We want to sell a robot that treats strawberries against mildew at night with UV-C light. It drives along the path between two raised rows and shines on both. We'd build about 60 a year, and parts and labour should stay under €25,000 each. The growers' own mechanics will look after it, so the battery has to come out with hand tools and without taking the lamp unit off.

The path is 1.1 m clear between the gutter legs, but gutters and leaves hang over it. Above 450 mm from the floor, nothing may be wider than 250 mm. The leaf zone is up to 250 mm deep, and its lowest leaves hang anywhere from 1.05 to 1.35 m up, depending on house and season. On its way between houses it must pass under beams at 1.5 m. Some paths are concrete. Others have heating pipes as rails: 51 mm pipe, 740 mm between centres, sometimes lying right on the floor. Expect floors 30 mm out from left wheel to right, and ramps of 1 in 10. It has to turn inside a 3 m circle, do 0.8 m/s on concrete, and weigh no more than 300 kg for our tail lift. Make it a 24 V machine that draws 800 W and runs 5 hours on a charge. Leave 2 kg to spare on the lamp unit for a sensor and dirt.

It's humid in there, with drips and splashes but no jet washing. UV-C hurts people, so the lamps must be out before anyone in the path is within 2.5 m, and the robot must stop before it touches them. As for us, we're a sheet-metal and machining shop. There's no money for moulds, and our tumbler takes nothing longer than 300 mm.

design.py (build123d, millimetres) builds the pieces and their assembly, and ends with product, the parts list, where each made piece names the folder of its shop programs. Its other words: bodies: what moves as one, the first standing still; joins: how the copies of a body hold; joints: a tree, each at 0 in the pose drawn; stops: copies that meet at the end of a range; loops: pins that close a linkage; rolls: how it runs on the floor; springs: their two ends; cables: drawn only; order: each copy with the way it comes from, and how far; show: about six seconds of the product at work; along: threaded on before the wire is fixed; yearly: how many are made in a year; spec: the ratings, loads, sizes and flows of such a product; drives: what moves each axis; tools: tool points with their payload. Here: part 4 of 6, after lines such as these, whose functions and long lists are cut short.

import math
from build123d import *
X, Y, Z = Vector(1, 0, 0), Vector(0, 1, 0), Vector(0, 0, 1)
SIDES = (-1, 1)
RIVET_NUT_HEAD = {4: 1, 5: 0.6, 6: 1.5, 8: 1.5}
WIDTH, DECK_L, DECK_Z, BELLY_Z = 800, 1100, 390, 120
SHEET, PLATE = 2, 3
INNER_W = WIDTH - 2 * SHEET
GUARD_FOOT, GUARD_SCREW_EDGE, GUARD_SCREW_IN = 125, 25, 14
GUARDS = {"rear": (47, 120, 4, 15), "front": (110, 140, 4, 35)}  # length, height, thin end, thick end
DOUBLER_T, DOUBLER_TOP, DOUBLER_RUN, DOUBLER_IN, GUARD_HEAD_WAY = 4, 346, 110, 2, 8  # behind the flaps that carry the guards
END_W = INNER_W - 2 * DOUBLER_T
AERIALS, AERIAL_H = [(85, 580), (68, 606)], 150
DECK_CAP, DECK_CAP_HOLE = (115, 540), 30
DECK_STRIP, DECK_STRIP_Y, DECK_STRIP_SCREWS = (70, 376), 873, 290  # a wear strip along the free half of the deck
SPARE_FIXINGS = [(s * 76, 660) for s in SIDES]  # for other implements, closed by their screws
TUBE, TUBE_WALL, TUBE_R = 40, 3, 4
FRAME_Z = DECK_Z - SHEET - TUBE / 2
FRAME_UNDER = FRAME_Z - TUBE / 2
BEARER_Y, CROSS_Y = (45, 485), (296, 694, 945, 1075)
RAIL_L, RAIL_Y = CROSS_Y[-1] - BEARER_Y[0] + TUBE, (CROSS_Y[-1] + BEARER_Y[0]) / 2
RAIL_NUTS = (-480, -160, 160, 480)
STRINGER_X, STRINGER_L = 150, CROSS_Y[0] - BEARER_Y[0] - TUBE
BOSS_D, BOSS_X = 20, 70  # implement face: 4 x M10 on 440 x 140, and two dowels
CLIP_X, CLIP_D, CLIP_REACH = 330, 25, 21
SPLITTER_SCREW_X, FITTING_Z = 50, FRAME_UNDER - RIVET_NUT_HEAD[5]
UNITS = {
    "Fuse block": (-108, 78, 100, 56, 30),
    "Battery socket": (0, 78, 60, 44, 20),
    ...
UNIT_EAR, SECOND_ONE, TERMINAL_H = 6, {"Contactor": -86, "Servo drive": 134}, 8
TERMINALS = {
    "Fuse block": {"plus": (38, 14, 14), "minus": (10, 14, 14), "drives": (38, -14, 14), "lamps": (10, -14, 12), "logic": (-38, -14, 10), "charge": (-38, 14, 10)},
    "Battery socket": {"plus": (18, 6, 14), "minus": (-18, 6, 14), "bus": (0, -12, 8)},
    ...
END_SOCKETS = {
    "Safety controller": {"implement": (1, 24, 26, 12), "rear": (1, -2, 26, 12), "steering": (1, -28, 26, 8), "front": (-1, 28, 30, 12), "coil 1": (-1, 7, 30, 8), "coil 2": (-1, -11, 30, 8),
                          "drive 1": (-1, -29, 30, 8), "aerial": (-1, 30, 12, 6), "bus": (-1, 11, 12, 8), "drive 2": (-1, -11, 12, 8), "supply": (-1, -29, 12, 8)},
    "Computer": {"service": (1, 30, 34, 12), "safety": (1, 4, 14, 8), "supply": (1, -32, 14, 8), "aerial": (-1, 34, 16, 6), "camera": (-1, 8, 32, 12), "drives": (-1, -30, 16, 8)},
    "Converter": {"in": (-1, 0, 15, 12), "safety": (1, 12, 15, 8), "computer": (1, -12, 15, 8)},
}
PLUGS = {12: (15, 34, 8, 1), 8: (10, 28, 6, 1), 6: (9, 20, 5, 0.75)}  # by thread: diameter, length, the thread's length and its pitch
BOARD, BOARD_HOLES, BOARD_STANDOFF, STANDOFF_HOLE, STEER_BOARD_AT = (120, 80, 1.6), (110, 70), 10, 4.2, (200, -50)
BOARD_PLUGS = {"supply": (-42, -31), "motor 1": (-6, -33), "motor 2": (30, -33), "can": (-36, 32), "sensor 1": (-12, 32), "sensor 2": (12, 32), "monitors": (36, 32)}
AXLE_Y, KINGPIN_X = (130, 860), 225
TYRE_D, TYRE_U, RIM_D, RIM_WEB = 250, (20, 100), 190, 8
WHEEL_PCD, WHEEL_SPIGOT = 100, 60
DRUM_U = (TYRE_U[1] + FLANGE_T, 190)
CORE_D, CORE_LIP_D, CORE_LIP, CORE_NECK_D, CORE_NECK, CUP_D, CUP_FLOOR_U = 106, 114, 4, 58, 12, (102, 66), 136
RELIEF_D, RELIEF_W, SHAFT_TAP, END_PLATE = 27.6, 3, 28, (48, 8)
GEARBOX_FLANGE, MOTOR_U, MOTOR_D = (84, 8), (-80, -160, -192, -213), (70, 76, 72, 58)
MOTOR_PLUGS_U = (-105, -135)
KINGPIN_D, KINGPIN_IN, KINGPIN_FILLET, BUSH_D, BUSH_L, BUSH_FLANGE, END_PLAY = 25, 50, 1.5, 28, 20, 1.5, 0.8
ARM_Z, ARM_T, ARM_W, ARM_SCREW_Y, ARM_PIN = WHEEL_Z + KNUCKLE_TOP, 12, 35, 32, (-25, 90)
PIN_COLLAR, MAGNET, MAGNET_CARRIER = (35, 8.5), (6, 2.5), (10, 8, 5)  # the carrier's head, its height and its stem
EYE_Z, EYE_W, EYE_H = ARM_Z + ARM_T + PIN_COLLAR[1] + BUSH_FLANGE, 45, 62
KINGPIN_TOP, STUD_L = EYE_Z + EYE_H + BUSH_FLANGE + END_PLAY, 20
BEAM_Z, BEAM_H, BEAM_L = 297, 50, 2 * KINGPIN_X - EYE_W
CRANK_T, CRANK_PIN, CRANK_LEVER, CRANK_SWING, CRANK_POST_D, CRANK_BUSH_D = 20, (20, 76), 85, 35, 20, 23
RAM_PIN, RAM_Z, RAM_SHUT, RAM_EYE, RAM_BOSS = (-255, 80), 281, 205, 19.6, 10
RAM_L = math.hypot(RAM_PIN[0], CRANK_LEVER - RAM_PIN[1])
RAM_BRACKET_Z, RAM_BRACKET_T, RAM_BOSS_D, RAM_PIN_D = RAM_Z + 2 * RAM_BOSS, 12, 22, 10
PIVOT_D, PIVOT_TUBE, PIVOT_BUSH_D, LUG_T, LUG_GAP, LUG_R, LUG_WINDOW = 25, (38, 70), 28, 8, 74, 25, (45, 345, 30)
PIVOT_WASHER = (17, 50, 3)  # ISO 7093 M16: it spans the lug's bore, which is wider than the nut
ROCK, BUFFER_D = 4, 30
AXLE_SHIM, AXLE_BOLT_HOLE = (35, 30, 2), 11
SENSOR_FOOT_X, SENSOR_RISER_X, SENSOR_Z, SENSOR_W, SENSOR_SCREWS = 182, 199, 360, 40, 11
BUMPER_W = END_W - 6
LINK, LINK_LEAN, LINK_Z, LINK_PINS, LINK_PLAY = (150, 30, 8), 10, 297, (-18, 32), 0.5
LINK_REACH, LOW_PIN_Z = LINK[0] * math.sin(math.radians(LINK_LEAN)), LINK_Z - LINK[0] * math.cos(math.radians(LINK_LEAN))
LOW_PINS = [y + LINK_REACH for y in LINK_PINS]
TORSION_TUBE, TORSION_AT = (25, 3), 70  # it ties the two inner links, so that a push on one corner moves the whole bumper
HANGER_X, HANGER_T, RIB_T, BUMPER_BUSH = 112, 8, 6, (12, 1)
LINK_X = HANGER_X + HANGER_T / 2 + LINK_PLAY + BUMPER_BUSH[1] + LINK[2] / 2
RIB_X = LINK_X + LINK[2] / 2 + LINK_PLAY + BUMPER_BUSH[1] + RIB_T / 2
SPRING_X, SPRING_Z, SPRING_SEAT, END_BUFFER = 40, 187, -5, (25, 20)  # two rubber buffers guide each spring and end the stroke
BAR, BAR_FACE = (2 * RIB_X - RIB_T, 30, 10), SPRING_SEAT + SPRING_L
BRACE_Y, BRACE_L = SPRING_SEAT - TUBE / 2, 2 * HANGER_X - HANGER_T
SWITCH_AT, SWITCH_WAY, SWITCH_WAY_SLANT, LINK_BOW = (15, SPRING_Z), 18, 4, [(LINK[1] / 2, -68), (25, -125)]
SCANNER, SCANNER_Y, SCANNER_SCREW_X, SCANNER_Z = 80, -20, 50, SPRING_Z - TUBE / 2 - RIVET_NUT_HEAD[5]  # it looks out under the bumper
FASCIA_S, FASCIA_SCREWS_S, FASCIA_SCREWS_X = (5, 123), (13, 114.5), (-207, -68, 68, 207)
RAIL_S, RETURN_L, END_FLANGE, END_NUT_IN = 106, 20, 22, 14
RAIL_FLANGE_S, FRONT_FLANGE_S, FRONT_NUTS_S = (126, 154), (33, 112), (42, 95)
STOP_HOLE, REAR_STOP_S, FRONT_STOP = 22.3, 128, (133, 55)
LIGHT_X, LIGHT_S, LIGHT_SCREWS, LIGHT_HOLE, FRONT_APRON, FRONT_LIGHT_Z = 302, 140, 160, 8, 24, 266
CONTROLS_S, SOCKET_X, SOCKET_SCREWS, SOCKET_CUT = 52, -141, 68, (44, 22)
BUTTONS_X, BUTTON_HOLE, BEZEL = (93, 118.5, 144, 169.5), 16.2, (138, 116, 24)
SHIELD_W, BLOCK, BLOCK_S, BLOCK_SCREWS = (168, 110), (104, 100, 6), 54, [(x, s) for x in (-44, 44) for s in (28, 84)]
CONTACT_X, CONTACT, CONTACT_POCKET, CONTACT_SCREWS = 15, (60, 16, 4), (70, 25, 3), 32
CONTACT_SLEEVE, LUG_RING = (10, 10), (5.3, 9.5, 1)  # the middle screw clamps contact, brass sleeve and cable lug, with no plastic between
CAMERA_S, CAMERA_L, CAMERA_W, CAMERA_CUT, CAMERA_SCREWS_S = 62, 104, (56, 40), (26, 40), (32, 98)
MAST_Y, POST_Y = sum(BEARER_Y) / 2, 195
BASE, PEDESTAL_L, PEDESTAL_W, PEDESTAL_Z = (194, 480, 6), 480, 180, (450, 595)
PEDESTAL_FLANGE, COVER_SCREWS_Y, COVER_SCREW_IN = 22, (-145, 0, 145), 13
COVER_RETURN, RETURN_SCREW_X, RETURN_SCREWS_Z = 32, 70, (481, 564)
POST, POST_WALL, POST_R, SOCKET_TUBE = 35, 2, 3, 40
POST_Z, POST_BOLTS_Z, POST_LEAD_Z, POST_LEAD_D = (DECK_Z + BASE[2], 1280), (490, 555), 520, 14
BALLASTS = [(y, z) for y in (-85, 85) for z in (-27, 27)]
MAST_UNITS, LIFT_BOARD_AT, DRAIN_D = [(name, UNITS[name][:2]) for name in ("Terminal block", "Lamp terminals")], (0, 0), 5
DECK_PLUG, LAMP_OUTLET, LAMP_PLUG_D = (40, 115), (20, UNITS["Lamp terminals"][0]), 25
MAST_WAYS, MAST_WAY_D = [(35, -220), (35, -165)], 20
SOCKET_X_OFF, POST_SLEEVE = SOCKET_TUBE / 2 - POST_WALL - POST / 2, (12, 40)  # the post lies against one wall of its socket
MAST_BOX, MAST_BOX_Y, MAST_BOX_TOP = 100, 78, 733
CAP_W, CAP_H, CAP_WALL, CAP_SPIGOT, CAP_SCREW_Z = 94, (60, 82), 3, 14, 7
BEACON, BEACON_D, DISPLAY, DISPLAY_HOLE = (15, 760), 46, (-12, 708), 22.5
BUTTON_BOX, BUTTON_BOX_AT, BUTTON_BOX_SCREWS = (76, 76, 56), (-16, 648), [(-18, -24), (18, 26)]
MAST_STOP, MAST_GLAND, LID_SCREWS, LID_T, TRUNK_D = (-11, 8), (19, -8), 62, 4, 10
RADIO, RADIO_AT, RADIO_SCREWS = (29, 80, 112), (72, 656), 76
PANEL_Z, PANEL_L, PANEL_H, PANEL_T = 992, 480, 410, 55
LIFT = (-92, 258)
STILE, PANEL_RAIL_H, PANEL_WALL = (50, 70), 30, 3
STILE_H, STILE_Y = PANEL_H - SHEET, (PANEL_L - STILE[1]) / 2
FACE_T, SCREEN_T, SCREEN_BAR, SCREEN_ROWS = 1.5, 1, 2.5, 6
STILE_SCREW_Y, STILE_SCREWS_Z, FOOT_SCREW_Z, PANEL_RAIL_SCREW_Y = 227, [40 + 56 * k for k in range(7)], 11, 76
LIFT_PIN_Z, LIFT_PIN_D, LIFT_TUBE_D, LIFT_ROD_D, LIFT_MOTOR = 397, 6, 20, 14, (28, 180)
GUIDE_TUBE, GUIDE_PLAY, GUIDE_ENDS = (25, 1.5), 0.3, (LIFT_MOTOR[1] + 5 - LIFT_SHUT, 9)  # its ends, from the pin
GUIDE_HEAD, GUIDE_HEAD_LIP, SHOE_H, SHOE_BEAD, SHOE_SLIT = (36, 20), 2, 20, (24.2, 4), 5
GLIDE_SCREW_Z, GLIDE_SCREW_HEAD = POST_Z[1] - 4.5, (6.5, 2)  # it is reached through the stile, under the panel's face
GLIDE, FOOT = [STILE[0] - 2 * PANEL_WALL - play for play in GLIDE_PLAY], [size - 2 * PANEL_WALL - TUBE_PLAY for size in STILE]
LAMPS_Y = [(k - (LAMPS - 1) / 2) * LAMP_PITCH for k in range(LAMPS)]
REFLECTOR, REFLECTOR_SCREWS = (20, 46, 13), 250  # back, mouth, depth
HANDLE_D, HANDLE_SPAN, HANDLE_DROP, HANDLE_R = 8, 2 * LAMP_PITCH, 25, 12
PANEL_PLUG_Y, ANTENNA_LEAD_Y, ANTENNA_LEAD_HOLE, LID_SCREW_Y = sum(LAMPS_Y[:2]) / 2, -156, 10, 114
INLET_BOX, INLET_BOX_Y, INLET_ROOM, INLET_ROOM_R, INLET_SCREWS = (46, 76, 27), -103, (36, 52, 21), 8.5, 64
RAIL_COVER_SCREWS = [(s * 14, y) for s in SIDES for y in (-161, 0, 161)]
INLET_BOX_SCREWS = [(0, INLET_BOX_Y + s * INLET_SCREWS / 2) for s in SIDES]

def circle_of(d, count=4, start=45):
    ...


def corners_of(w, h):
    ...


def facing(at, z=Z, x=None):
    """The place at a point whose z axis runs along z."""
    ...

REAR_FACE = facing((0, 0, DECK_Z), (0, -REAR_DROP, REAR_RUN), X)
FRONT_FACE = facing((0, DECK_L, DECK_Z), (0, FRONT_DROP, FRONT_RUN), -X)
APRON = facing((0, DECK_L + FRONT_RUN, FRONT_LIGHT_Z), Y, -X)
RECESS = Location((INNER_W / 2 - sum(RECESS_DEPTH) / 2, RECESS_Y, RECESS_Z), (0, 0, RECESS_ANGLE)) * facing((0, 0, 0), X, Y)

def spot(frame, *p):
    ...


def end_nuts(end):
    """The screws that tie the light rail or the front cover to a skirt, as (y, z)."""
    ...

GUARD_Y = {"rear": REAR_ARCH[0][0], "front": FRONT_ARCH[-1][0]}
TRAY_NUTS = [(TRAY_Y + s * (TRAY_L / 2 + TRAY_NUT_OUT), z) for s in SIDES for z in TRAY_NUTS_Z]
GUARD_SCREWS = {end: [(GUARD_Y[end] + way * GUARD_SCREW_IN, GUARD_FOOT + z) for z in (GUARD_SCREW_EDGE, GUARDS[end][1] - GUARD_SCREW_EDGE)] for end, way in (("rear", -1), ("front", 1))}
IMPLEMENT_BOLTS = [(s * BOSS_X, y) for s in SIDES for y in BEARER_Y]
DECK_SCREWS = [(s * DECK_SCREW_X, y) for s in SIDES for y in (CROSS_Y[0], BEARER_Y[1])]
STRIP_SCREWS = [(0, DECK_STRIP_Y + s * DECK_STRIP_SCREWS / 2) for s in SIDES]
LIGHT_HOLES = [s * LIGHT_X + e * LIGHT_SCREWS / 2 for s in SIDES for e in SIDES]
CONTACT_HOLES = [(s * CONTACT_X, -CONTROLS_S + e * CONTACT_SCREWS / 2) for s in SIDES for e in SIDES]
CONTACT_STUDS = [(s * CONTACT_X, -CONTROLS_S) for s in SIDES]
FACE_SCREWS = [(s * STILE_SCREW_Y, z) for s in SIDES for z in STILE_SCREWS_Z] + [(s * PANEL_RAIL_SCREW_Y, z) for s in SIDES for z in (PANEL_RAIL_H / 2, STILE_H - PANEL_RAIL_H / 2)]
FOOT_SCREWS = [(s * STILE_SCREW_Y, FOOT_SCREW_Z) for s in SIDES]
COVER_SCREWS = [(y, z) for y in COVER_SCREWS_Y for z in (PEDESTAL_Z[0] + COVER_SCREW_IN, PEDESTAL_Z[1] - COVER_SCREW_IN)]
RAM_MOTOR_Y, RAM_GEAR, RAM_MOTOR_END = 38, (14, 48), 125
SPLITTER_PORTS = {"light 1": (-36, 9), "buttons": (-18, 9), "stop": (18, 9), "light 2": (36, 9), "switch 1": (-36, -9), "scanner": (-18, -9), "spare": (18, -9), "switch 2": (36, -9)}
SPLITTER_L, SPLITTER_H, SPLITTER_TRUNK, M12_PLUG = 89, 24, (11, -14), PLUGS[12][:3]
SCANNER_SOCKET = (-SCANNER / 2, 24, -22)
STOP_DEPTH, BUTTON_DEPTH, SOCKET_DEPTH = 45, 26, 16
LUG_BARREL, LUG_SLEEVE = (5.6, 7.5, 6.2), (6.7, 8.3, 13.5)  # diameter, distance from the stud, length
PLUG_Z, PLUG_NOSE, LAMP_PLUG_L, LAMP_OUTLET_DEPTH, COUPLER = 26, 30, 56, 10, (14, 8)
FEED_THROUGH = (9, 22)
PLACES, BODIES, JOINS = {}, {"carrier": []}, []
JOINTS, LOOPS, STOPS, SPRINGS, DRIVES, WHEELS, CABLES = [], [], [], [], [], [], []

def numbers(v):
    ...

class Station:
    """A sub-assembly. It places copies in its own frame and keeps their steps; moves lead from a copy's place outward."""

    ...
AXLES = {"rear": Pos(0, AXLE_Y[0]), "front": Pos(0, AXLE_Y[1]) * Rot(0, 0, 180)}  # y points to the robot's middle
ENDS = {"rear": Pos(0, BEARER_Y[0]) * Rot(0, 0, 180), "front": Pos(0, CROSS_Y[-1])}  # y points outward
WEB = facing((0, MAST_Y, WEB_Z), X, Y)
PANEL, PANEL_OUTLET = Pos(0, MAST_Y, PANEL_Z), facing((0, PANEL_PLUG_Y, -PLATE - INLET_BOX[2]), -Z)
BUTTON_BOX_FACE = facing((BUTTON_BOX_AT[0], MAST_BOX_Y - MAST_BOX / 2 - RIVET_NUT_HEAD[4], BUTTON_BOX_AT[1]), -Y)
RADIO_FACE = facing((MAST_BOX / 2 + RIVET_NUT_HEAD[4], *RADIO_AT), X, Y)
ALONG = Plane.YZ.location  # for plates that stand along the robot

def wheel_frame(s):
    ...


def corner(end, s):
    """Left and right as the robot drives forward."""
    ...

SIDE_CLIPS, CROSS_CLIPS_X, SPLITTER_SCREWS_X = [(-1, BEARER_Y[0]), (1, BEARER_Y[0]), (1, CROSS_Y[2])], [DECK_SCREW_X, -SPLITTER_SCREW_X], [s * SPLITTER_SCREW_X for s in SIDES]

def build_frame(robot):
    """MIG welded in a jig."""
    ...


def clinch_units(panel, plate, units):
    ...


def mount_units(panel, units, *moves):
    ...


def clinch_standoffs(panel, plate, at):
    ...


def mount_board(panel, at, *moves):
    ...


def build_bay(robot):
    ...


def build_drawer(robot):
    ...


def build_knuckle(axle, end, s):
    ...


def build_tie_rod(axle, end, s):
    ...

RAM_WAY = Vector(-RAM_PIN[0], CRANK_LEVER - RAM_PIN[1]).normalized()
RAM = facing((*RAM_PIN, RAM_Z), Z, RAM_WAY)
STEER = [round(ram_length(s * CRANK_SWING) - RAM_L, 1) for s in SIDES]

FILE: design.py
def build_axle(robot, end):
    body, crank = "rear axle" if end == "rear" else "carrier", f"{end} crank"
    frame = robot.on(AXLES[end])
    axle = frame.group(f"{end} axle", body=body)
    beam = axle.fit("Axle beam", Pos(0, 0, BEAM_Z))
    eyes = [axle.fit("Kingpin eye", Pos(s * KINGPIN_X, 0, EYE_Z), s * 40 * X, weld=beam) for s in SIDES]
    sleeve = axle.fit("Pivot tube", facing((0, 0, BEAM_Z), Y), 80 * Y, weld=beam)
    axle.fit("Crank post", Pos(0, 0, BEAM_Z - BEAM_H / 2), -40 * Z, weld=beam)
    bracket = axle.fit("Actuator bracket", Pos(-KINGPIN_X, 0, RAM_BRACKET_Z), 40 * Y, weld=eyes[0])
    axle.fit("Actuator boss", Pos(*RAM_PIN, RAM_BRACKET_Z - RAM_BOSS), -40 * Z, weld=bracket)
    if end == "front":
        axle.fit_all("Axle spacer", [Pos(s * STRINGER_X, 0, BEAM_Z + BEAM_H / 2) for s in SIDES], 40 * Z, weld=beam)
    for s, eye in zip(SIDES, eyes):
        axle.fasten("Pivot bush", [(0, s * PIVOT_TUBE[1] / 2, BEAM_Z)], s * Y, 100, press=sleeve)
        axle.fasten("Kingpin bush", [(s * KINGPIN_X, 0, EYE_Z + EYE_H)], Z, press=eye)
        axle.fasten("Kingpin bush", [(s * KINGPIN_X, 0, EYE_Z)], -Z, 70, press=eye)
    lever = axle.group(crank, body=crank)
    plate = lever.fit("Crank", Pos(0, 0, ARM_Z))
    lever.fit("Actuator boss", Pos(0, CRANK_LEVER, ARM_Z + CRANK_T), 40 * Z, weld=plate)
    lever.fasten("Flanged bush", [(0, 0, ARM_Z)], -Z, press=plate)
    axle.take(lever, -70 * Z)
    axle.fasten("Large washer M12", [(0, 0, ARM_Z - BUSH_FLANGE - END_PLAY)], -Z)
    axle.fasten("Lock nut M12", [(0, 0, ARM_Z - BUSH_FLANGE - END_PLAY - 3)], -Z)
    axle.joint(crank, "hinge", body, crank, (0, 0, ARM_Z + CRANK_T / 2), Z)
    under = [(s * STRINGER_X, 0, FRAME_UNDER - RIVET_NUT_HEAD[8]) for s in SIDES]
    if end == "rear":
        buffers = frame.fit_all("Rock buffer", [Pos(*p) for p in under], -260 * Z)
        frame.joint("rock", "hinge", "carrier", body, (0, 0, BEAM_Z), Y, range=[-ROCK, ROCK], holds_by="load")
        STOPS.extend({"joint": "rock", "at": -s * ROCK, "between": [beam, buffer]} for s, buffer in zip(SIDES, buffers))
    frame.take(axle, -320 * Z)
    frame.fit("Pivot pin", facing((0, 0, BEAM_Z), Y), 220 * Y, -320 * Z)
    frame.fasten("Large washer M16", [(0, -LUG_GAP / 2 - LUG_T, BEAM_Z)], -Y, 380)
    frame.fasten("Lock nut M16", [(0, -LUG_GAP / 2 - LUG_T - PIVOT_WASHER[2], BEAM_Z)], -Y, 380)
    if end == "front":
        frame.fit_all("Axle shim", [Pos(x, y, z - AXLE_SHIM[2]) for x, y, z in under], 50 * Y, -320 * Z)
        frame.fasten("Washer M8", [(x, y, BEAM_Z + BEAM_H / 2 - TUBE_WALL) for x, y, z in under], -Z, 320)
        frame.fasten("Cap screw M8x50", [(x, y, BEAM_Z + BEAM_H / 2 - TUBE_WALL - 1.6) for x, y, z in under], -Z, 320)
    axle = frame.on(body=body)
    for s in SIDES:
        build_knuckle(axle, end, s)
    for s in SIDES:
        build_tie_rod(axle, end, s)
    top, knuckle = KINGPIN_TOP + STUD_L, axle.on(body=f"{corner(end, -1)} knuckle")
    carrier = knuckle.fit("Magnet carrier", Pos(-KINGPIN_X, 0, top), 60 * Z, glue=f"Kingpin-{len(PLACES['Kingpin']) - 1}")
    knuckle.fit("Magnet", Pos(-KINGPIN_X, 0, top + MAGNET_CARRIER[1] - MAGNET[1]), 60 * Z, glue=carrier)
    holder, sensor_screws = axle.group(f"{end} sensor bracket"), [(-KINGPIN_X, s * (SENSOR_W / 2 - 5)) for s in SIDES]
    sheet = holder.fit("Sensor bracket", Pos(-KINGPIN_X, 0, BEAM_Z + BEAM_H / 2))
    holder.fasten("Clinch nut M3", [(*p, SENSOR_Z - SHEET) for p in sensor_screws], -Z, press=sheet)
    axle.take(holder, 80 * Z)
    axle.fasten("Button screw M3x6", [(-SENSOR_FOOT_X, s * SENSOR_SCREWS, BEAM_Z + BEAM_H / 2 + SHEET) for s in SIDES], Z, 80)
    axle.fit("Angle sensor", Pos(-KINGPIN_X, 0, SENSOR_Z), 50 * Z)
    axle.fasten("Button screw M3x8", [(*p, SENSOR_Z + 3) for p in sensor_screws], Z, 50)
    case, rod = f"{end} actuator", f"{end} actuator rod"
    unit = frame.put([frame.place("Steering actuator", RAM, case), frame.place("Steering actuator rod", RAM * Pos(RAM_L, 0), rod)], 46 * Y, -320 * Z)
    frame.fasten("Shoulder screw 10x30", [(0, CRANK_LEVER, ARM_Z + CRANK_T)], Z, 150, body=crank)
    frame.fasten("Shoulder screw 10x30", [(*RAM_PIN, RAM_BRACKET_Z)], -Z, 260, body=body)
    frame.joint(f"{end} actuator swing", "hinge", body, case, (*RAM_PIN, RAM_Z), Z)
    frame.joint(f"{end} steering", "slide", case, rod, (0, CRANK_LEVER, RAM_Z), RAM_WAY, range=STEER)
    frame.loop(rod, crank, (0, CRANK_LEVER, RAM_Z))
    DRIVES.append({"joint": f"{end} steering", "by": unit, "rated": 1000, "peak": 1500, "speed": 30, "brake": True})


def build_wheel(robot, end, s):
    name = f"{corner(end, s)} wheel"
    wheel = robot.on(AXLES[end] * wheel_frame(s), name)
    wheel.fit("Wheel hub", Location(), 120 * Z)
    WHEELS.append([name, wheel.put([wheel.place("Tyre"), wheel.place("Rim")], 200 * Z)[0]])
    wheel.fit("Rail flange", Pos(0, 0, TYRE_U[1]), 120 * Z)
    wheel.fasten("Cap screw M10x30", [(*p, DRUM_U[0]) for p in circle_of(WHEEL_PCD)], Z, 120)
    drum = wheel.group(f"{corner(end, s)} drum")
    drum.fit("Drum core", Location(), 100 * Z, glue=drum.fit("Drum tread"))
    wheel.take(drum, 100 * Z)
    wheel.fasten("End plate", [(0, 0, CUP_FLOOR_U)], Z, 80)
    wheel.fasten("Hex bolt M12x30", [(0, 0, CUP_FLOOR_U + END_PLATE[1])], Z, 100)


def hang_link(group, piece, s, y):
    """A link with its bush, as it leans at rest."""
    link = group.fit(piece, Pos(s * LINK_X, y, LINK_Z) * Rot(LINK_LEAN, 0, 0) * ALONG, *[s * 40 * X] * bool(group.steps))
    group.fasten("Bumper bush", [(s * (LINK_X - LINK[2] / 2), y, LINK_Z)], -s * X, 10, 40 * Z, press=link)
    return link


def pin_link(frame, s, face, t, y, z):
    """A shoulder screw from outside into a plate of that thickness, and its jam nut."""
    frame.fasten("Shoulder screw 10x10", [(s * face, y, z)], s * X, 280)
    frame.fasten("Jam nut M8", [(s * (face - t), y, z)], -s * X, 15, *([160 * Y] if z == LINK_Z else [-160 * Z]))


def build_bumper(robot, end, hangers):
    name, title, rocker_name = f"{end} bumper", end.capitalize(), f"{end} bumper rocker"
    frame = robot.on(ENDS[end])
    for s in SIDES:
        frame.fit("Bumper switch", facing((s * (HANGER_X + HANGER_T / 2), *SWITCH_AT), s * X), -s * 20 * X, 80 * Y)
        frame.fasten("Switch nut", [(s * (HANGER_X - HANGER_T / 2), *SWITCH_AT)], -s * X, 45, 80 * Y)
    rocker = frame.group(rocker_name, body=rocker_name)
    torsion = rocker.fit("Torsion tube", Pos(0, LINK_PINS[0], LINK_Z) * Rot(LINK_LEAN, 0, 0) * facing((0, 0, -TORSION_AT), X))
    JOINS.extend([hang_link(rocker, "Bumper link", s, LINK_PINS[0]), torsion, "weld"] for s in SIDES)
    frame.take(rocker, -70 * Y, -240 * Z)
    frame.joint(rocker_name, "hinge", "carrier", rocker_name, (0, LINK_PINS[0], LINK_Z), -X, range=[0, 2 * LINK_LEAN])
    links = {}
    for s in SIDES:
        links[s] = f"{corner(end, -s)} bumper link"
        link = frame.group(links[s], body=links[s])
        hang_link(link, "Outer link", s, LINK_PINS[1])
        frame.take(link, s * 280 * X)
        for y in LINK_PINS:
            pin_link(frame, s, HANGER_X + HANGER_T / 2, HANGER_T, y, LINK_Z)
    seats = frame.fit_all("Bumper buffer", [facing((s * SPRING_X, SPRING_SEAT + RIVET_NUT_HEAD[6], SPRING_Z), -Y) for s in SIDES], 80 * Y)
    for s in SIDES:
        spring = frame.fit("Bumper spring", facing((s * SPRING_X, SPRING_SEAT, SPRING_Z), Y), 100 * Y)
        SPRINGS.append({"copy": spring, "from": ["carrier", numbers(frame.point(s * SPRING_X, SPRING_SEAT, SPRING_Z))], "to": [name, numbers(frame.point(s * SPRING_X, BAR_FACE, SPRING_Z))]})
    bumper = frame.group(name, body=name)
    skin = bumper.fit(f"{title} bumper")
    bumper.fit_all(f"{title} cheek", [Pos(s * (BUMPER_W - SHEET) / 2, 0) * ALONG for s in SIDES], -120 * Y, weld=skin)
    ribs = bumper.fit_all(f"{title} rib", [Pos(s * RIB_X, 0) * ALONG for s in SIDES], -120 * Y, weld=skin)
    bumper.fit("Bumper bar", facing((0, BAR_FACE, SPRING_Z), Y), -140 * Y, weld=ribs)
    for s, rib in zip(SIDES, ribs):
        bumper.fasten("Bumper bush", [(s * (RIB_X - RIB_T / 2), y, LOW_PIN_Z) for y in LOW_PINS], -s * X, 10, -60 * Z, press=rib)
    noses = bumper.fit_all("Bumper buffer", [facing((s * SPRING_X, BAR_FACE, SPRING_Z), Y) for s in SIDES], -140 * Y)
    frame.take(bumper, 160 * Y)  # it presses the springs straight in
    for s in SIDES:
        for y, body in zip(LOW_PINS, (rocker_name, links[s])):
            pin_link(frame.on(body=body), s, LINK_X + LINK[2] / 2, LINK[2], y, LOW_PIN_Z)
    frame.joint(name, "hinge", rocker_name, name, (0, LOW_PINS[0], LOW_PIN_Z), X)
    for s in SIDES:
        frame.joint(links[s], "hinge", "carrier", links[s], (s * LINK_X, LINK_PINS[1], LINK_Z), -X)
        frame.loop(links[s], name, (s * RIB_X, LOW_PINS[1], LOW_PIN_Z), X)
    STOPS.extend({"joint": rocker_name, "at": at, "between": pair} for at, pair in ((0, [torsion, hangers[0]]), (2 * LINK_LEAN, [noses[0], seats[0]])))


def build_scanner(robot, end):
    frame = robot.on(ENDS[end])
    frame.fit("Scanner", Pos(0, BRACE_Y, SCANNER_Z), -180 * Z)
    frame.fasten("Button screw M5x16", [(s * SCANNER_SCREW_X, BRACE_Y, SCANNER_Z - 4) for s in SIDES], -Z, 180)
    for name, at in sorted(SPLITTER_PORTS.items(), key=lambda port: port[1][1]):
        used = name != "spare" and (name, end) != ("buttons", "front")
        frame.fasten("Splitter plug" if used else "Splitter cap", [(*at, FITTING_Z - SPLITTER_H)], -Z, 14, 220 * Y)


def mount_stop(panel, at, t=SHEET, kind=""):
    body, head = panel.put([panel.place(f"{kind}stop {part}".capitalize(), Pos(*at)) for part in ("body", "head")], 60 * Z)
    panel.fasten("Panel nut M22", [(*at[:2], at[2] - t)], -Z, 60)
    panel.fit(f"{kind}stop contacts".capitalize(), Pos(*at) * Rot(0, 0, 0 if kind else 90), -60 * Z, snap=body)


def mount_lights(panel, sheet):
    panel.fasten("Clinch nut M4", [(x, 0, -SHEET) for x in LIGHT_HOLES], -Z, 8, press=sheet)
    for s in SIDES:
        at = Pos(s * LIGHT_X, 0) * Rot(0, 0, 90 - s * 90)
        bar, *lenses = panel.put([panel.place("Light bar", at), panel.place("White lens", at), panel.place("Red lens", at * Rot(0, 0, 180))], 40 * Z)
        JOINS.extend([lens, bar, "glue"] for lens in lenses)  # potted
    panel.fasten("Button screw M4x8", [(x, 0, 4) for x in LIGHT_HOLES], Z)


def build_rear_end(deck):
    face = deck.group("rear end", REAR_FACE)
    fascia = face.fit("Control fascia", Pos(0, 0, -SHEET))
    face.fasten("Clinch nut M5", [(x, -s, -2 * SHEET) for x in FASCIA_SCREWS_X for s in FASCIA_SCREWS_S], -Z, press=fascia)
    socket_screws = [(SOCKET_X + s * SOCKET_SCREWS / 2, -CONTROLS_S) for s in SIDES]
    face.fasten("Clinch nut M4", [(*p, -2 * SHEET) for p in socket_screws + [(x, -s) for x, s in BLOCK_SCREWS]], -Z, press=fascia)
    low = face.group("light rail")
    rail = low.fit("Light rail")
    for s in SIDES:
        low.fasten("Clinch nut M5", [(s * (END_W / 2 - SHEET), -sum(RAIL_FLANGE_S) / 2, -END_NUT_IN)], -s * X, 10, -30 * Z, press=rail)
    mount_lights(low.on(Pos(0, -LIGHT_S)), rail)
    mount_stop(low, (0, -REAR_STOP_S, 0))
    face.take(low, -60 * Y)
    face.fasten("Button screw M5x8", [(x, -FASCIA_SCREWS_S[1], 0) for x in FASCIA_SCREWS_X], Z)
    face.fit("Service socket", Pos(SOCKET_X, -CONTROLS_S, -SHEET), 60 * Z)
    face.fasten("Button screw M4x8", [(*p, 2.5 - SHEET) for p in socket_screws], Z)
    face.fit("Button bezel", Pos(BEZEL[0], -CONTROLS_S, -SHEET), 50 * Z)
    face.fasten("Push button", [(x, -CONTROLS_S, 1 - SHEET) for x in BUTTONS_X[:-1]], Z, 70)
    face.fasten("Key switch", [(BUTTONS_X[-1], -CONTROLS_S, 1 - SHEET)], Z, 70)
    face.fasten("Button nut", [(x, -CONTROLS_S, -2 * SHEET) for x in BUTTONS_X], -Z, 60)
    deck.take(face, -150 * Z)
    face = deck.on(REAR_FACE)
    face.fasten("Button screw M5x8", [(x, -FASCIA_SCREWS_S[0], 0) for x in FASCIA_SCREWS_X], Z, 120)
    dock = face.group("charging contacts")
    dock.fit("Contact shield")
    dock.fit("Contact block", Location(), 30 * Z)
    top = BLOCK[2] - CONTACT_POCKET[2] + CONTACT[2]
    dock.fit_all("Charge contact", [Pos(s * CONTACT_X, -CONTROLS_S, top - CONTACT[2]) for s in SIDES], 30 * Z)
    dock.fasten("Sunk screw M4x16", [(*p, top) for p in CONTACT_HOLES], Z)
    dock.fasten("Washer M4", [(*p, -SHEET) for p in CONTACT_HOLES], -Z)
    dock.fasten("Nut M4", [(*p, -SHEET - 0.8) for p in CONTACT_HOLES], -Z)
    face.take(dock, 150 * Z)
    face.fasten("Button screw M4x12", [(x, -s, BLOCK[2]) for x, s in BLOCK_SCREWS], Z, 150)
    face.fasten("Sunk screw M5x25", [(*p, top) for p in CONTACT_STUDS], Z, 150)
    for s, p in zip(SIDES, CONTACT_STUDS):
        stud, lug = face.on(facing((*p, top - CONTACT[2]), -Z, X if s > 0 else X - Y)), CONTACT_SLEEVE[1]
        stud.fit("Contact sleeve", Location(), 150 * Z)
        stud.put([stud.place(piece, Pos(0, 0, lug)) for piece in ("Cable lug", "Cable lug sleeve")], 150 * Z)
        stud.fit("Spring washer M5", Pos(0, 0, lug + LUG_RING[2]), 150 * Z)
        stud.fit("Nut M5", Pos(0, 0, lug + LUG_RING[2] + 1.2), 150 * Z)


def build_front_end(robot):
    face = robot.group("front end", FRONT_FACE)
    cover = face.fit("Front cover")
    for s in SIDES:
        face.fasten("Clinch nut M5", [(s * (END_W / 2 - SHEET), -at, -END_NUT_IN) for at in FRONT_NUTS_S], -s * X, 10, -40 * Z, press=cover)
    mount_lights(face.on(FRONT_FACE.inverse() * APRON), cover)
    mount_stop(face, (FRONT_STOP[0], -FRONT_STOP[1], 0))
    face.fasten("Clinch nut M4", [(0, -s, -SHEET) for s in CAMERA_SCREWS_S], -Z, 20, press=cover)
    face.fit("Camera", Pos(0, -CAMERA_S), 70 * Z)
    face.fasten("Button screw M4x8", [(0, -s, 3) for s in CAMERA_SCREWS_S], Z)
    robot.take(face, 160 * Y + 90 * Z)

def build_loom_fittings(robot):
    for frame in map(robot.on, ENDS.values()):
        frame.fit("Splitter", Pos(0, 0, FITTING_Z), 100 * Y)
        frame.fasten("Button screw M5x16", [(x, 0, FITTING_Z - 4) for x in SPLITTER_SCREWS_X], -Z, 30, 100 * Y)
    for s, y in SIDE_CLIPS:
        robot.fit("Loom clip", Pos(s * CLIP_X, y, FITTING_Z) * Rot(0, 0, 90 - s * 90), -250 * Z)
        robot.fasten("Button screw M5x16", [(s * (CLIP_X - CLIP_REACH), y, FITTING_Z - 2)], -Z, 250)
    for x in CROSS_CLIPS_X:
        robot.fit("Loom clip", Pos(x, CROSS_Y[2] + CLIP_REACH, FITTING_Z) * Rot(0, 0, 90), -250 * Z)
        robot.fasten("Button screw M5x16", [(x, CROSS_Y[2], FITTING_Z - 2)], -Z, 250)


def build_deck(robot):
    deck = robot.group("deck")
    sheet = deck.fit("Deck", Pos(0, 0, DECK_Z))
    deck.fasten("Clinch nut M5", [(*p, DECK_Z - SHEET) for p in STRIP_SCREWS + SPARE_FIXINGS], -Z, 50, press=sheet)
    deck.fit("Deck strip", Pos(0, DECK_STRIP_Y, DECK_Z), 40 * Z)
    deck.fasten("Cover screw M5x12", [(*p, DECK_Z + SHEET) for p in STRIP_SCREWS], Z)
    deck.fasten("Button screw M5x8", [(*p, DECK_Z) for p in SPARE_FIXINGS], Z)
    deck.fasten("Deck cap", [(*DECK_CAP, DECK_Z)], Z, snap=sheet)
    deck.fasten("Aerial", [(*p, DECK_Z) for p in AERIALS], Z)
    deck.fasten("Aerial nut", [(*p, DECK_Z - SHEET) for p in AERIALS], -Z, 50)
    deck.fasten("Deck socket", [(*DECK_PLUG, DECK_Z)], Z)
    deck.fasten("Panel nut M22", [(*DECK_PLUG, DECK_Z - SHEET)], -Z, 50)
    build_rear_end(deck)
    robot.take(deck, 200 * Z)
    robot.fasten("Button screw M3x6", [(*p, DECK_Z) for p in DECK_SCREWS], Z, 200)  # they locate it; the skirts' screws and the pedestal's hold it


def build_skirt(robot, s):
    side = "Right" if s > 0 else "Left"
    skirt = robot.group(f"{side.lower()} skirt")
    sheet = skirt.fit(f"{side} skirt", Pos(s * (WIDTH - SHEET) / 2, 0) * ALONG)
    if s > 0:
        skirt.fit("Switch recess", RECESS, -60 * X, weld=sheet)
    for end in GUARDS:
        skirt.fit(f"{end.capitalize()} doubler", Pos(s * (INNER_W - DOUBLER_T) / 2, 0) * ALONG, -s * 60 * X, weld=sheet)
    for end, way in (("rear", -1), ("front", 1)):
        skirt.fit(f"{end.capitalize()} guard", facing((s * WIDTH / 2, GUARD_Y[end], GUARD_FOOT + GUARDS[end][1] / 2), s * X, way * Y), s * 40 * X)
        skirt.fasten("Tapping screw 3.5x9.5", [(s * INNER_W / 2, y, z) for y, z in GUARD_SCREWS[end]], -s * X, 100)
    robot.take(skirt, s * 130 * X)
    robot.fasten("Cover screw M6x20", [(s * WIDTH / 2, RAIL_Y + y, FRAME_Z) for y in RAIL_NUTS], s * X, 70)
    robot.fasten("Cover screw M6x12", [(s * WIDTH / 2, y, z) for y, z in TRAY_NUTS], s * X, 70)
    robot.fasten("Cover screw M5x12", [(s * WIDTH / 2, y, z) for y, z in end_nuts("rear") + end_nuts("front")], s * X, 70)


def build_pedestal(robot):
    foot = robot.group("pedestal", Pos(0, MAST_Y))
    base = foot.fit("Base plate", Pos(0, 0, DECK_Z))
    sockets = foot.fit_all("Post socket", [Pos(SOCKET_X_OFF, s * POST_Y, POST_Z[0]) for s in SIDES], 40 * Z, weld=base)
    pan, web, hood = (foot.group(name) for name in ("pedestal floor", "ballast plate", "pedestal shell"))
    floor, plate, shell = pan.fit("Pedestal floor", Pos(0, 0, PEDESTAL_Z[0]) * Rot(0, 180, 0)), web.fit("Ballast plate", Pos(0, -MAST_Y) * WEB), hood.fit("Pedestal shell", Pos(0, 0, PEDESTAL_Z[1]))
    faces = [Pos(0, -MAST_Y) * WEB * Rot(turn, 0, 0) * Pos(0, 0, PLATE / 2) for turn in (0, 180)]  # right and left
    sides = list(zip(faces, (MAST_UNITS, [("Ballast", at) for at in BALLASTS])))
    for s in SIDES:
        for sheet, piece, z in ((pan, floor, PEDESTAL_Z[0] + COVER_SCREW_IN), (hood, shell, PEDESTAL_Z[1] - COVER_SCREW_IN)):
            sheet.fasten("Clinch nut M5", [(s * (PEDESTAL_W / 2 - 2 * SHEET), y, z) for y in COVER_SCREWS_Y], -s * X, press=piece)
        hood.fasten("Clinch nut M5", [(s * RETURN_SCREW_X, -s * (PEDESTAL_L / 2 - SHEET), z) for z in RETURN_SCREWS_Z], s * Y, press=shell)
    for face, units in sides:
        clinch_units(web.on(face), plate, units)
    clinch_standoffs(web.on(faces[0]), plate, LIFT_BOARD_AT)
    for sheet, piece, others in ((pan, floor, sockets), (web, plate, sockets), (hood, shell, [*sockets, floor])):
        foot.take(sheet, 200 * Z)
        JOINS.extend([piece, other, "weld"] for other in others)
    mast_box = foot.fit("Mast box", Pos(0, MAST_BOX_Y - MAST_Y, PEDESTAL_Z[1]), 40 * Z, weld=shell)
    for face, points in ((BUTTON_BOX_FACE, BUTTON_BOX_SCREWS), (RADIO_FACE, [(0, s * RADIO_SCREWS / 2) for s in SIDES])):
        foot.on(Pos(0, -MAST_Y) * face).fasten("Rivet nut M4", [(*p, -RIVET_NUT_HEAD[4]) for p in points], Z, 70, crimp=mast_box)
    foot.fasten("Mast grommet", [(*p, PEDESTAL_Z[1]) for p in MAST_WAYS], Z, 160, snap=shell)
    outlet = foot.on(Pos(*LAMP_OUTLET, PEDESTAL_Z[1]))
    receptacle = outlet.fit("Lamp cable socket", Location(), 60 * Z)
    outlet.fasten("Panel nut M25", [(0, 0, -SHEET)], -Z, 28, 100 * X)
    outlet.fit("Lamp cable plug", Location(), 160 * Z, snap=receptacle)
    mount_board(foot.on(faces[0]), LIFT_BOARD_AT)
    for face, units in sides:
        mount_units(foot.on(face), units)
    robot.take(foot, 200 * Z)
    robot.fasten("Cap screw M10x30", [(*p, POST_Z[0]) for p in IMPLEMENT_BOLTS], Z, 380)
    robot.fasten("Bolt way plug", [(*p, PEDESTAL_Z[1]) for p in IMPLEMENT_BOLTS], Z, 160, snap=shell)
    for s in SIDES:
        robot.fasten("Bolt way plug", [(s * BOSS_X, y, PEDESTAL_Z[0]) for y in BEARER_Y], -Z, 15, s * 400 * X, snap=floor)
    robot.fit("Deck plug", Pos(*DECK_PLUG, DECK_Z), 12 * Z, 400 * X, snap="Deck socket-1")  # its push-pull lock


def bolt_posts(mast, z):
    points = [(s * POST_Y, z) for s in SIDES]
    mast.fasten("Post sleeve", [(POST_WALL - POST / 2, *p) for p in points], X, 450)
    mast.fasten("Cap screw M8x55", [(POST_WALL - POST / 2 + POST_SLEEVE[1], *p) for p in points], X, 450)
    mast.fasten("Lock nut M8", [(-POST / 2 - POST_WALL, *p) for p in points], -X, 450)


def build_mast(robot):
    mast = robot.on(Pos(0, MAST_Y))
    for s in SIDES:
        post = mast.fit("Post", Pos(0, s * POST_Y, POST_Z[0]), 360 * Z)
        mast.fasten("Post grommet", [(SOCKET_X_OFF + SOCKET_TUBE / 2, s * POST_Y, POST_LEAD_Z)], X, 450, snap=post)
    bolt_posts(mast, POST_BOLTS_Z[0])
    front, side = MAST_BOX_Y - MAST_BOX / 2, robot.on(RADIO_FACE)
    robot.fasten("Display", [(DISPLAY[0], front, DISPLAY[1])], -Y, 200)
    robot.fasten("Panel nut M22", [(DISPLAY[0], front + SHEET, DISPLAY[1])], Y, 9, 720 * Z)
    side.fit("Radio", Location(), 400 * Z)
    side.fasten("Button screw M4x40", [(0, s * RADIO_SCREWS / 2, RADIO[0]) for s in SIDES], Z, 400)
    side.fasten("Button screw M4x8", [(-RADIO[1] / 2, s * RADIO_SCREWS / 2, RADIO[0] / 2) for s in SIDES], -X, 200)
    box = robot.on(BUTTON_BOX_FACE)
    box.fit("Button box", Location(), 200 * Z)
    box.fasten("Button screw M4x16", [(*p, 3) for p in BUTTON_BOX_SCREWS], Z, 200)
    lid = box.group("button box lid", Pos(0, 0, BUTTON_BOX[2] - LID_T))
    lid.fit("Button box lid")
    mount_stop(lid, (*MAST_STOP, LID_T), LID_T, "mast ")
    lid.put([lid.place(f"Gland {part}", Pos(*MAST_GLAND, LID_T)) for part in ("body", "seal", "dome nut")], 60 * Z)
    box.take(lid, 200 * Z)
    box.fasten("Button screw M4x12", [(*p, BUTTON_BOX[2]) for p in corners_of(LID_SCREWS, LID_SCREWS)], Z, 200)
    cap = robot.group("mast cap")
    cap.fit("Mast cap", Pos(0, MAST_BOX_Y, MAST_BOX_TOP))
    cap.fasten("Beacon", [(BEACON[0], MAST_BOX_Y - CAP_W / 2, BEACON[1])], -Y)
    cap.fasten("Panel nut M22", [(BEACON[0], MAST_BOX_Y - CAP_W / 2 + CAP_WALL, BEACON[1])], Y, 12, -80 * Z)
    robot.take(cap, 720 * Z)
    for s in SIDES:
        robot.fasten("Tapping screw 3.5x9.5", [(s * MAST_BOX / 2, MAST_BOX_Y, MAST_BOX_TOP - CAP_SCREW_Z)], s * X, 400)


def close_face(panel, s, travel):
    side = panel.on(facing((s * STILE[0] / 2, 0, 0), s * X, s * Y))
    side.fit("Lamp screen", Location(), travel * Z)
    side.fit("Panel face", Pos(0, 0, SCREEN_T), travel * Z)
    side.fasten("Cover screw M4x12", [(*p, SCREEN_T + FACE_T) for p in FACE_SCREWS + FOOT_SCREWS], Z, travel)


def set_nuts(panel, tube, points):
    for s in SIDES:
        panel.fasten("Rivet nut M4", [(s * STILE[0] / 2, y, z) for y, z in points], s * X, crimp=tube)


def build_panel(robot):
    panel = robot.group("lamp panel", PANEL, "lamp panel")
    rail = panel.fit("Socket rail", Pos(0, 0, PANEL_RAIL_H / 2))
    set_nuts(panel, rail, [(s * PANEL_RAIL_SCREW_Y, PANEL_RAIL_H / 2) for s in SIDES])
    grommet = panel.fasten("Lead grommet", [(0, ANTENNA_LEAD_Y, PANEL_RAIL_H)], Z, snap=rail)
    sockets = panel.fasten("Lamp socket", [(0, y, PANEL_RAIL_H) for y in LAMPS_Y], Z, snap=rail)
    under = panel.group("rail cover")
    under.fit("Rail cover")
    under.fit("Panel handle", Pos(0, 0, -PLATE), -40 * Z)
    under.fasten("Button screw M4x12", [(0, s * HANDLE_SPAN / 2, 0) for s in SIDES], Z)
    under.fit("Inlet box", Pos(0, INLET_BOX_Y, -PLATE), -40 * Z)
    under.fasten("Button screw M4x12", [(*p, 0) for p in INLET_BOX_SCREWS], Z)
    outlet = under.on(PANEL_OUTLET).fit("Lamp cable socket", Location(), 60 * Z)
    under.fasten("Coax coupler", [(0, ANTENNA_LEAD_Y, -PLATE)], -Z)
    under.fasten("Aerial nut", [(0, ANTENNA_LEAD_Y, 0)], Z)
    panel.take(under, -40 * Z)
    panel.fasten("Tapping screw 4.2x9.5", [(*p, -PLATE) for p in RAIL_COVER_SCREWS], -Z)
    for y, socket in zip(LAMPS_Y, sockets):
        lamp = panel.fit("Lamp", Pos(0, y, PANEL_RAIL_H + 2), 400 * Z, press=socket)  # its pins push into spring contacts
        panel.fit("Lamp boot", Pos(0, y, PANEL_RAIL_H), 400 * Z, press=lamp)
    panel.fit("Lead conduit", Pos(0, ANTENNA_LEAD_Y, PANEL_RAIL_H), 400 * Z, press=grommet)
    top = panel.group("top rail")
    over = top.fit("Top rail", Pos(0, 0, STILE_H - PANEL_RAIL_H / 2) * Rot(0, 180, 0))
    set_nuts(top, over, [(s * PANEL_RAIL_SCREW_Y, STILE_H - PANEL_RAIL_H / 2) for s in SIDES])
    top.fasten("Lamp grommet", [(0, y, STILE_H - PANEL_RAIL_H) for y in LAMPS_Y], -Z, snap=over)
    top.fasten("Lead grommet", [(0, ANTENNA_LEAD_Y, STILE_H - PANEL_RAIL_H)], -Z, snap=over)
    panel.take(top, 40 * Z)
    for s, end in zip(SIDES, AXLES):
        stile = panel.group(f"{end} stile", Pos(0, s * STILE_Y) * Rot(0, 0, 90 - s * 90))
        set_nuts(stile, stile.fit("Stile"), [(STILE_SCREW_Y - STILE_Y, z) for z in STILE_SCREWS_Z])
        inner = stile.on(facing((0, -STILE[1] / 2, STILE_H / 2), -Y))
        inner.fit("Edge reflector", Location(), 30 * Z)
        for piece, z in (("Washer M3", SCREEN_T), ("Button screw M3x4", SCREEN_T + 0.5)):  # the screws end short of the glide's track
            inner.fasten(piece, [(0, e * REFLECTOR_SCREWS / 2, z) for e in SIDES], Z)
        foot = stile.group(f"{end} foot", Pos(0, POST_Y - STILE_Y))
        block = foot.fit("Panel foot")
        for e in SIDES:
            foot.fasten("Insert M4", [(e * FOOT[0] / 2, STILE_SCREW_Y - POST_Y, FOOT_SCREW_Z)], e * X, press=block)
        stile.take(foot, -40 * Z)
        panel.take(stile, s * 40 * Y)
    close_face(panel, -1, 40)
    robot.take(panel, 450 * Z)
    return outlet


def build_lift(robot, outlet):
    """Actuators, guide tubes and glides go down through the open stiles."""
    mast, panel = robot.on(Pos(0, MAST_Y)), robot.on(PANEL, "lamp panel")
    lifts = [mast.put([mast.place("Lift actuator", Pos(0, s * POST_Y, POST_BOLTS_Z[1])), panel.place("Lift actuator rod", Pos(0, s * POST_Y, LIFT_PIN_Z))], 900 * Z) for s in SIDES]
    bolt_posts(mast, POST_BOLTS_Z[1])
    pins = [Pos(0, s * POST_Y, LIFT_PIN_Z) for s in SIDES]
    for end, at in zip(AXLES, pins):
        guide = panel.group(f"{end} guide", at)
        guide.fit("Guide shoe", Pos(0, 0, GUIDE_ENDS[0] + SHOE_H / 2), -30 * Z, snap=guide.fit("Guide tube"))
        panel.take(guide, 600 * Z)
    mast.fit_all("Post glide", [Pos(0, s * POST_Y, POST_Z[1]) for s in SIDES], 160 * Z)
    mast.fasten("Button screw M3x6", [(GLIDE[0] / 2 - GLIDE_SCREW_HEAD[1], s * POST_Y, GLIDE_SCREW_Z) for s in SIDES], X, 450)
    panel.fit_all("Guide head", pins, 40 * Z)
    panel.fit_all("Lift pin", [facing((-STILE[0] / 2, s * POST_Y, LIFT_PIN_Z), X) for s in SIDES], 450 * X)
    close_face(panel, 1, 450)
    lid = panel.group("panel lid")
    lid.fit("Panel lid", Pos(0, 0, STILE_H))
    lid.fasten("Antenna", [(0, 0, PANEL_H)], Z)
    lid.fasten("Switch nut", [(0, 0, STILE_H)], -Z)
    panel.take(lid, 40 * Z)
    panel.fasten("Tapping screw 4.2x9.5", [(0, s * LID_SCREW_Y, PANEL_H) for s in SIDES], Z)
    panel.on(PANEL_OUTLET).fit("Lamp cable plug", Location(), 20 * Z, 450 * X, snap=outlet)
    for s in SIDES:
        mast.fit("Pedestal cover", facing((s * (PEDESTAL_W / 2 - SHEET), 0, sum(PEDESTAL_Z) / 2), s * X, s * Y), s * 400 * X)
        mast.fasten("Button screw M5x8", [(s * PEDESTAL_W / 2, y, z) for y, z in COVER_SCREWS], s * X, 400)
        mast.fasten("Button screw M5x8", [(s * RETURN_SCREW_X, -s * (PEDESTAL_L / 2 + SHEET), z) for z in RETURN_SCREWS_Z], -s * Y, 60, s * 400 * X)
    mast.joint("lift", "slide", "carrier", "lamp panel", (0, -POST_Y, PANEL_Z), Z, range=list(LIFT))
    DRIVES.append({"joint": "lift", "by": lifts[0], "rated": 500, "peak": 600, "speed": 20, "brake": True})


ROBOT = Station("robot")
HANGERS = build_frame(ROBOT)
build_loom_fittings(ROBOT)
for END in ENDS:
    build_bumper(ROBOT, END, HANGERS[END])
for END in AXLES:
    build_axle(ROBOT, END)
    build_scanner(ROBOT, END)
build_bay(ROBOT)
build_drawer(ROBOT)
for END in AXLES:
    for SIDE in SIDES:
        build_wheel(ROBOT, END, SIDE)
build_deck(ROBOT)
build_front_end(ROBOT)
for SIDE in SIDES:
    build_skirt(ROBOT, SIDE)
build_pedestal(ROBOT)
build_mast(ROBOT)
build_lift(ROBOT, build_panel(ROBOT))


# ---------------------------------------------------------------- cables

RED, DARK, GREY, ORANGE, VIOLET, WHITE, EARTH = (f"{colour} rubber" for colour in ("red", "black", "grey", "orange", "violet", "white", "green"))
BEND = 3.5  # radius, in diameters
LAMP_CABLE_D = 14
LAMP_LEAD_D, LEAD_LANE, LEAD_PITCH = 3, (11.5, 18), 4  # in the socket rail the leads lie one under the other, beside the sockets
BUTTONS = [("Push button", 1), ("Push button", 2), ("Push button", 3), ("Key switch", 1)]


def port(piece, copy, at=(0, 0, 0), way=Z):
    """Where a cable leaves a copy."""
    return PLACES[piece][copy - 1] * facing(at, way)


def socket(unit, name, copy=1):
    if unit in END_SOCKETS:
        end, v, w, d = END_SOCKETS[unit][name]
        return port(unit, copy, (end * (UNITS[unit][2] / 2 + PLUGS[d][1]), v, w), end * X)
    return port(unit, copy, (*TERMINALS[unit][name][:2], UNITS[unit][4] + TERMINAL_H))


def plug(copy, name, aside=0):
    u, v = BOARD_PLUGS[name]
    return port("Axis board", copy, (u + aside, v, BOARD[2]))


def tap_off(copy, name):
    return port("Splitter", copy, (SPLITTER_L / 2 + 2, *SPLITTER_TRUNK), X) if name == "trunk" else port("Splitter", copy, (*SPLITTER_PORTS[name], -SPLITTER_H - M12_PLUG[1]), -Z)


def lug(copy):
    return port("Cable lug sleeve", copy, (LUG_SLEEVE[1] + LUG_SLEEVE[2], 0, LUG_BARREL[0] / 2), X)


def stud(s):
    return port("Isolator", 1, (-28, s * 11, -32), -X)


def back(piece, copy, depth, aside=0):
    return port(piece, copy, (aside, 0, -depth), -Z)


def scanner_plug(copy):
    return port("Scanner", copy, Vector(SCANNER_SOCKET) - X * TERMINAL_H, -X)


def motor_plug(copy, k):
    """Both wheel motors have their plugs turned forward."""
    way = X if copy == 1 else -X
    return port("Wheel motor", copy, way * (13, 10)[k] + Vector(0, MOTOR_D[1] / 2 + 6, MOTOR_PLUGS_U[k]), way)


def heading(place):
    return Plane(place).z_dir


def lead(d, finish, start, first, *rest, body="carrier", on=None):
    """From a port straight on for first, through corners, and straight on for the last length into a port.

    With on, that port belongs to another body, and the cable hangs free from its last corner."""
    *corners, last, end = rest
    corners = [start.position, spot(start, 0, 0, first), *map(Vector, corners)] + ([] if on else [spot(end, 0, 0, last), end.position])
    corners = [p for p, q in zip(corners, corners[1:] + [None]) if q is None or (p - q).length > 0.01]
    through = [(body, corners[0], heading(start))]
    for before, corner, after in zip(corners, corners[1:], corners[2:]):
        a, b = (corner - before).normalized(), (after - corner).normalized()
        half, r = math.radians(a.get_angle(b)) / 2, BEND * d
        if half > 0.001:
            middle = [(body, corner + (b - a).normalized() * (r / math.cos(half) - r), a + b)] if half > 0.45 else []
            through += [(body, corner - a * r * math.tan(half), a), *middle, (body, corner + b * r * math.tan(half), b)]
    through.append((body, corners[-1], corners[-1] - corners[-2]))
    through += [(on, spot(end, 0, 0, length), -heading(end)) for length in (last, 0)] if on else []
    CABLES.append({"d": d, "finish": finish, "through": [[name, numbers(p), numbers(way.normalized())] for name, p, way in through]})


# The runs are tied to the frame and to each other every 150 mm; the ties are not drawn

# Battery, main fuse, isolator and charging contacts
lead(8, RED, socket("Battery socket", "plus"), 27, 33, socket("Main fuse", "in"))
lead(8, RED, socket("Main fuse", "out"), 13, 37, stud(1))
lead(8, RED, stud(-1), 109, 17, socket("Fuse block", "plus"))
lead(8, DARK, socket("Battery socket", "minus"), 40, 30, socket("Fuse block", "minus"))
lead(6, RED, socket("Charge diode", "out"), 23, 25, socket("Main fuse", "charge"))
lead(6, RED, socket("Charge diode", "in"), 19, (338, 392, 318), (338, 298, 318), (334, 76, 336), (334, 15, 336), (88, 15, 336), 7, lug(2))
lead(6, DARK, socket("Fuse block", "charge"), 27, (338, 348, 306), (338, 300, 306), (333, 58, 328), (333, 17, 328), 11, lug(1))

# Drive, lamp and logic rails, each a twin cable
lead(10, GREY, socket("Fuse block", "drives"), 51, 37, socket("Contactor", "in"))
lead(10, GREY, socket("Contactor", "out"), 41, 55, socket("Drive fuses", "in"))
lead(8, GREY, socket("Drive fuses", "drive 1"), 30, 34, socket("Servo drive", "supply"))
lead(8, GREY, socket("Drive fuses", "drive 2"), 30, 34, socket("Servo drive", "supply", 2))
lead(6, GREY, socket("Drive fuses", "steering"), 29, (262, 355, 175), (224, 355, 175), (100, 358, 161), 21, plug(1, "supply"))
lead(4, GREY, socket("Drive fuses", "lift"), 16, (294, 415, 279), (323, 328, 306), (323, 300, 306), (197, 272, 343), (153, 272, 343), (41, 189, 353), 21, port("Deck socket", 1, (1, 6, -16), -Z))
lead(7, GREY, socket("Fuse block", "lamps"), 40, 26, socket("Contactor", "in", 2))
lead(7, GREY, socket("Contactor", "out", 2), 31, (323, 350, 318), (323, 290, 318), (199, 265, 343), (179, 265, 343), (45, 193, 345), 29, port("Deck socket", 1, (5, -3, -16), -Z))
lead(5, GREY, socket("Fuse block", "logic"), 22, (279, 367, 170), (246, 364, 175), (198, 364, 175), 17, socket("Converter", "in"))
lead(4, GREY, socket("Converter", "computer"), 13, (-110, 334, 202), 30, socket("Computer", "supply"))
lead(4, GREY, socket("Converter", "safety"), 15, (-107, 342, 206), (-82, 337, 244), 13, socket("Safety controller", "supply"))

# Buses, camera and aerials
lead(4, VIOLET, socket("Computer", "safety"), 3, 3, socket("Safety controller", "bus"))
lead(4, VIOLET, socket("Safety controller", "steering"), 16, (-296, 365, 242), 14, plug(1, "can"))
lead(6, VIOLET, socket("Safety controller", "implement"), 32, (-321, 294, 314), (-198, 271, 343), (-176, 271, 343), (37, 193, 345), 29, port("Deck socket", 1, (-3, -2, -16), -Z))
lead(4, VIOLET, socket("Computer", "drives"), 12, (212, 343, 157), (252, 360, 167), 32, socket("Servo drive", "bus"))
lead(4, VIOLET, socket("Servo drive", "link"), 16, 16, socket("Servo drive", "bus", 2))
lead(4, VIOLET, socket("Servo drive", "link", 2), 24, (298, 545, 262), 12, socket("Battery socket", "bus"))
lead(5, DARK, socket("Computer", "camera"), 13, (226, 424, 334), (214, 551, 343), (207, 664, 320), (207, 686, 320), (330, 835, 341), (330, 971, 341), (241, 971, 349), 45, back("Camera", 1, 22))
lead(5, DARK, socket("Computer", "service"), 11, (-105, 365, 312), (-332, 362, 321), (-332, 292, 321), (-326, 59, 335), (-326, 19, 335), (-215, 19, 313), 19, back("Service socket", 1, 18))
lead(3, DARK, socket("Computer", "aerial"), 8, (207, 401, 314), (207, 514, 349), 11, back("Aerial", 1, 10))
lead(3, DARK, socket("Safety controller", "aerial"), 40, (-20, 341, 330), (167, 415, 348), (222, 490, 343), (219, 511, 347), 11, back("Aerial", 2, 10))

# Wheel motors with their brakes, and encoders; they hang in loops from the last clip
lead(8, ORANGE, socket("Servo drive", "motor"), 27, (324, 628, 306), (324, 696, 306), (325, 914, 327), (325, 988, 327), (200, 961, 328), (115, 961, 328), (101, 970, 320), 50, motor_plug(1, 0), on="front right knuckle")
lead(5, GREY, socket("Servo drive", "encoder"), 42, (313, 647, 318), (324, 660, 318), (324, 688, 318), (324, 897, 343), (322, 934, 334), (322, 973, 334), (219, 961, 338), (127, 961, 338), (92, 951, 339), 60, motor_plug(1, 1), on="front right knuckle")
lead(8, ORANGE, socket("Servo drive", "motor", 2), 30, (336, 638, 306), (336, 698, 306), (335, 921, 327), (335, 998, 327), (191, 971, 328), (162, 971, 328), (-36, 971, 333), (-78, 971, 333), (-89, 984, 329), 60, motor_plug(2, 0), on="front left knuckle")
lead(5, GREY, socket("Servo drive", "encoder", 2), 16, (319, 644, 318), (336, 658, 318), (336, 696, 318), (338, 919, 334), (338, 957, 334), (338, 978, 342), (206, 971, 338), (168, 971, 338), (-3, 960, 333), (-86, 960, 333), (-91, 980, 336), 60, motor_plug(2, 1), on="front left knuckle")

# Steering actuators and angle sensors
lead(6, DARK, plug(1, "motor 1"), 19, (-290, 361, 222), (-330, 342, 302), (-330, 311, 302), 4, port("Steering actuator", 1, (RAM_GEAR[0], RAM_MOTOR_Y, 0), -X), on="rear actuator")
lead(4, GREY, plug(1, "sensor 1"), 28, (-268, 373, 266), (-330, 346, 312), (-330, 270, 312), 6, port("Angle sensor", 1, (-11, 0, 4), -X), on="rear axle")
lead(6, DARK, plug(1, "motor 2"), 24, (208, 388, 251), (219, 654, 306), (219, 700, 306), (280, 700, 306), 30, port("Steering actuator", 2, (RAM_GEAR[0], RAM_MOTOR_Y, 0), -X), on="front actuator")
lead(4, GREY, plug(1, "sensor 2"), 32, (207, 395, 262), (219, 658, 318), (219, 684, 318), (264, 758, 323), 42, port("Angle sensor", 2, (-11, 0, 4), -X))

# Stop circuit, scanners, bumper switches, lights and push buttons
lead(4, GREY, socket("Safety controller", "coil 1"), 4, (-23, 372, 270), (174, 364, 184), (256, 360, 183), 30, socket("Contactor", "coil"))
lead(4, GREY, socket("Safety controller", "coil 2"), 4, (0, 355, 229), (200, 351, 183), (270, 351, 183), 27, socket("Contactor", "coil", 2))
lead(4, GREY, socket("Safety controller", "drive 1"), 3, (-37, 348, 240), (190, 346, 175), (280, 346, 175), 17, socket("Servo drive", "safety"))
lead(4, GREY, socket("Safety controller", "drive 2"), 5, (-23, 341, 240), (136, 351, 167), (294, 351, 167), 21, socket("Servo drive", "safety", 2))
lead(7, GREY, socket("Safety controller", "rear"), 6, (-329, 353, 300), (-340, 333, 312), (-340, 270, 312), (-334, 61, 330), (-334, 11, 330), (-124, 21, 333), 6, tap_off(1, "trunk"))
lead(7, GREY, socket("Safety controller", "front"), 5, (-8, 369, 324), (214, 394, 335), (214, 550, 335), (207, 662, 307), (207, 686, 307), (330, 891, 334), (330, 979, 334), (106, 1031, 340), 14, tap_off(2, "trunk"))
lead(4, DARK, tap_off(1, "light 1"), 26, (143, -27, 263), 16, back("Light bar", 2, 5))
lead(4, DARK, tap_off(1, "light 2"), 16, (-147, -27, 273), 16, back("Light bar", 1, 5))
lead(4, DARK, tap_off(2, "light 1"), 16, (-130, 1138, 273), 16, back("Light bar", 4, 5))
lead(4, DARK, tap_off(2, "light 2"), 16, (131, 1138, 273), 16, back("Light bar", 3, 5))
lead(4, DARK, tap_off(1, "switch 1"), 5, (60, 30, 218), 16, back("Bumper switch", 1, 40))
lead(4, DARK, tap_off(1, "switch 2"), 12, (-59, 30, 217), 17, back("Bumper switch", 2, 40))
lead(4, DARK, tap_off(2, "switch 1"), 6, (-36, 1090, 247), 10, back("Bumper switch", 3, 40))
lead(4, DARK, tap_off(2, "switch 2"), 5, (60, 1090, 218), 16, back("Bumper switch", 4, 40))
lead(4, DARK, tap_off(1, "stop"), 7, 12, back("Stop contacts", 1, STOP_DEPTH))
lead(4, DARK, tap_off(2, "stop"), 26, (-119, 1105, 343), (-119, 1065, 343), 24, back("Stop contacts", 2, STOP_DEPTH))
lead(5, DARK, tap_off(1, "scanner"), 8, (49, 33, 231), 24, scanner_plug(1))
lead(5, DARK, tap_off(2, "scanner"), 9, (-67, 1086, 231), 19, scanner_plug(2))
lead(4, DARK, tap_off(1, "buttons"), 35, 11, back("Push button", 1, BUTTON_DEPTH, -3))
for START, END in zip(BUTTONS, BUTTONS[1:]):
    lead(2.5, DARK, back(*START, BUTTON_DEPTH, 3), 12, 12, back(*END, BUTTON_DEPTH, -3))

# From the deck to the mast: three rails, CAN and the stop loop in one cable
lead(TRUNK_D, DARK, port("Deck plug", 1, (0, -PLUG_NOSE, PLUG_Z), -Y), 95, 127, port("Button box", 1, (*MAST_GLAND, FEED_THROUGH[0])))
lead(3, DARK, port("Button box", 1, (MAST_GLAND[0], MAST_STOP[1], FEED_THROUGH[0])), 14, 12, port("Mast stop contacts", 1, (10, 0, -33), X))
lead(7, GREY, port("Button box", 1, (MAST_GLAND[0] + 7.8, MAST_GLAND[1], -16), X), 27, (36, 45, 602), (36, 45, 572), 40, socket("Terminal block", "trunk"))
lead(4, VIOLET, back("Display", 1, 9), 7, (-22, 55, 708), (-22, 98, 664), (32, 98, 604), (32, 98, 583), 23, socket("Terminal block", "display"))
lead(4, VIOLET, back("Radio", 1, 0), 17, (38, 98, 602), (38, 98, 580), 34, socket("Terminal block", "radio"))
lead(3, DARK, back("Beacon", 1, 8), 9, (35, 71, 695), (35, 103, 601), (35, 103, 583), 14, socket("Terminal block", "beacon"))
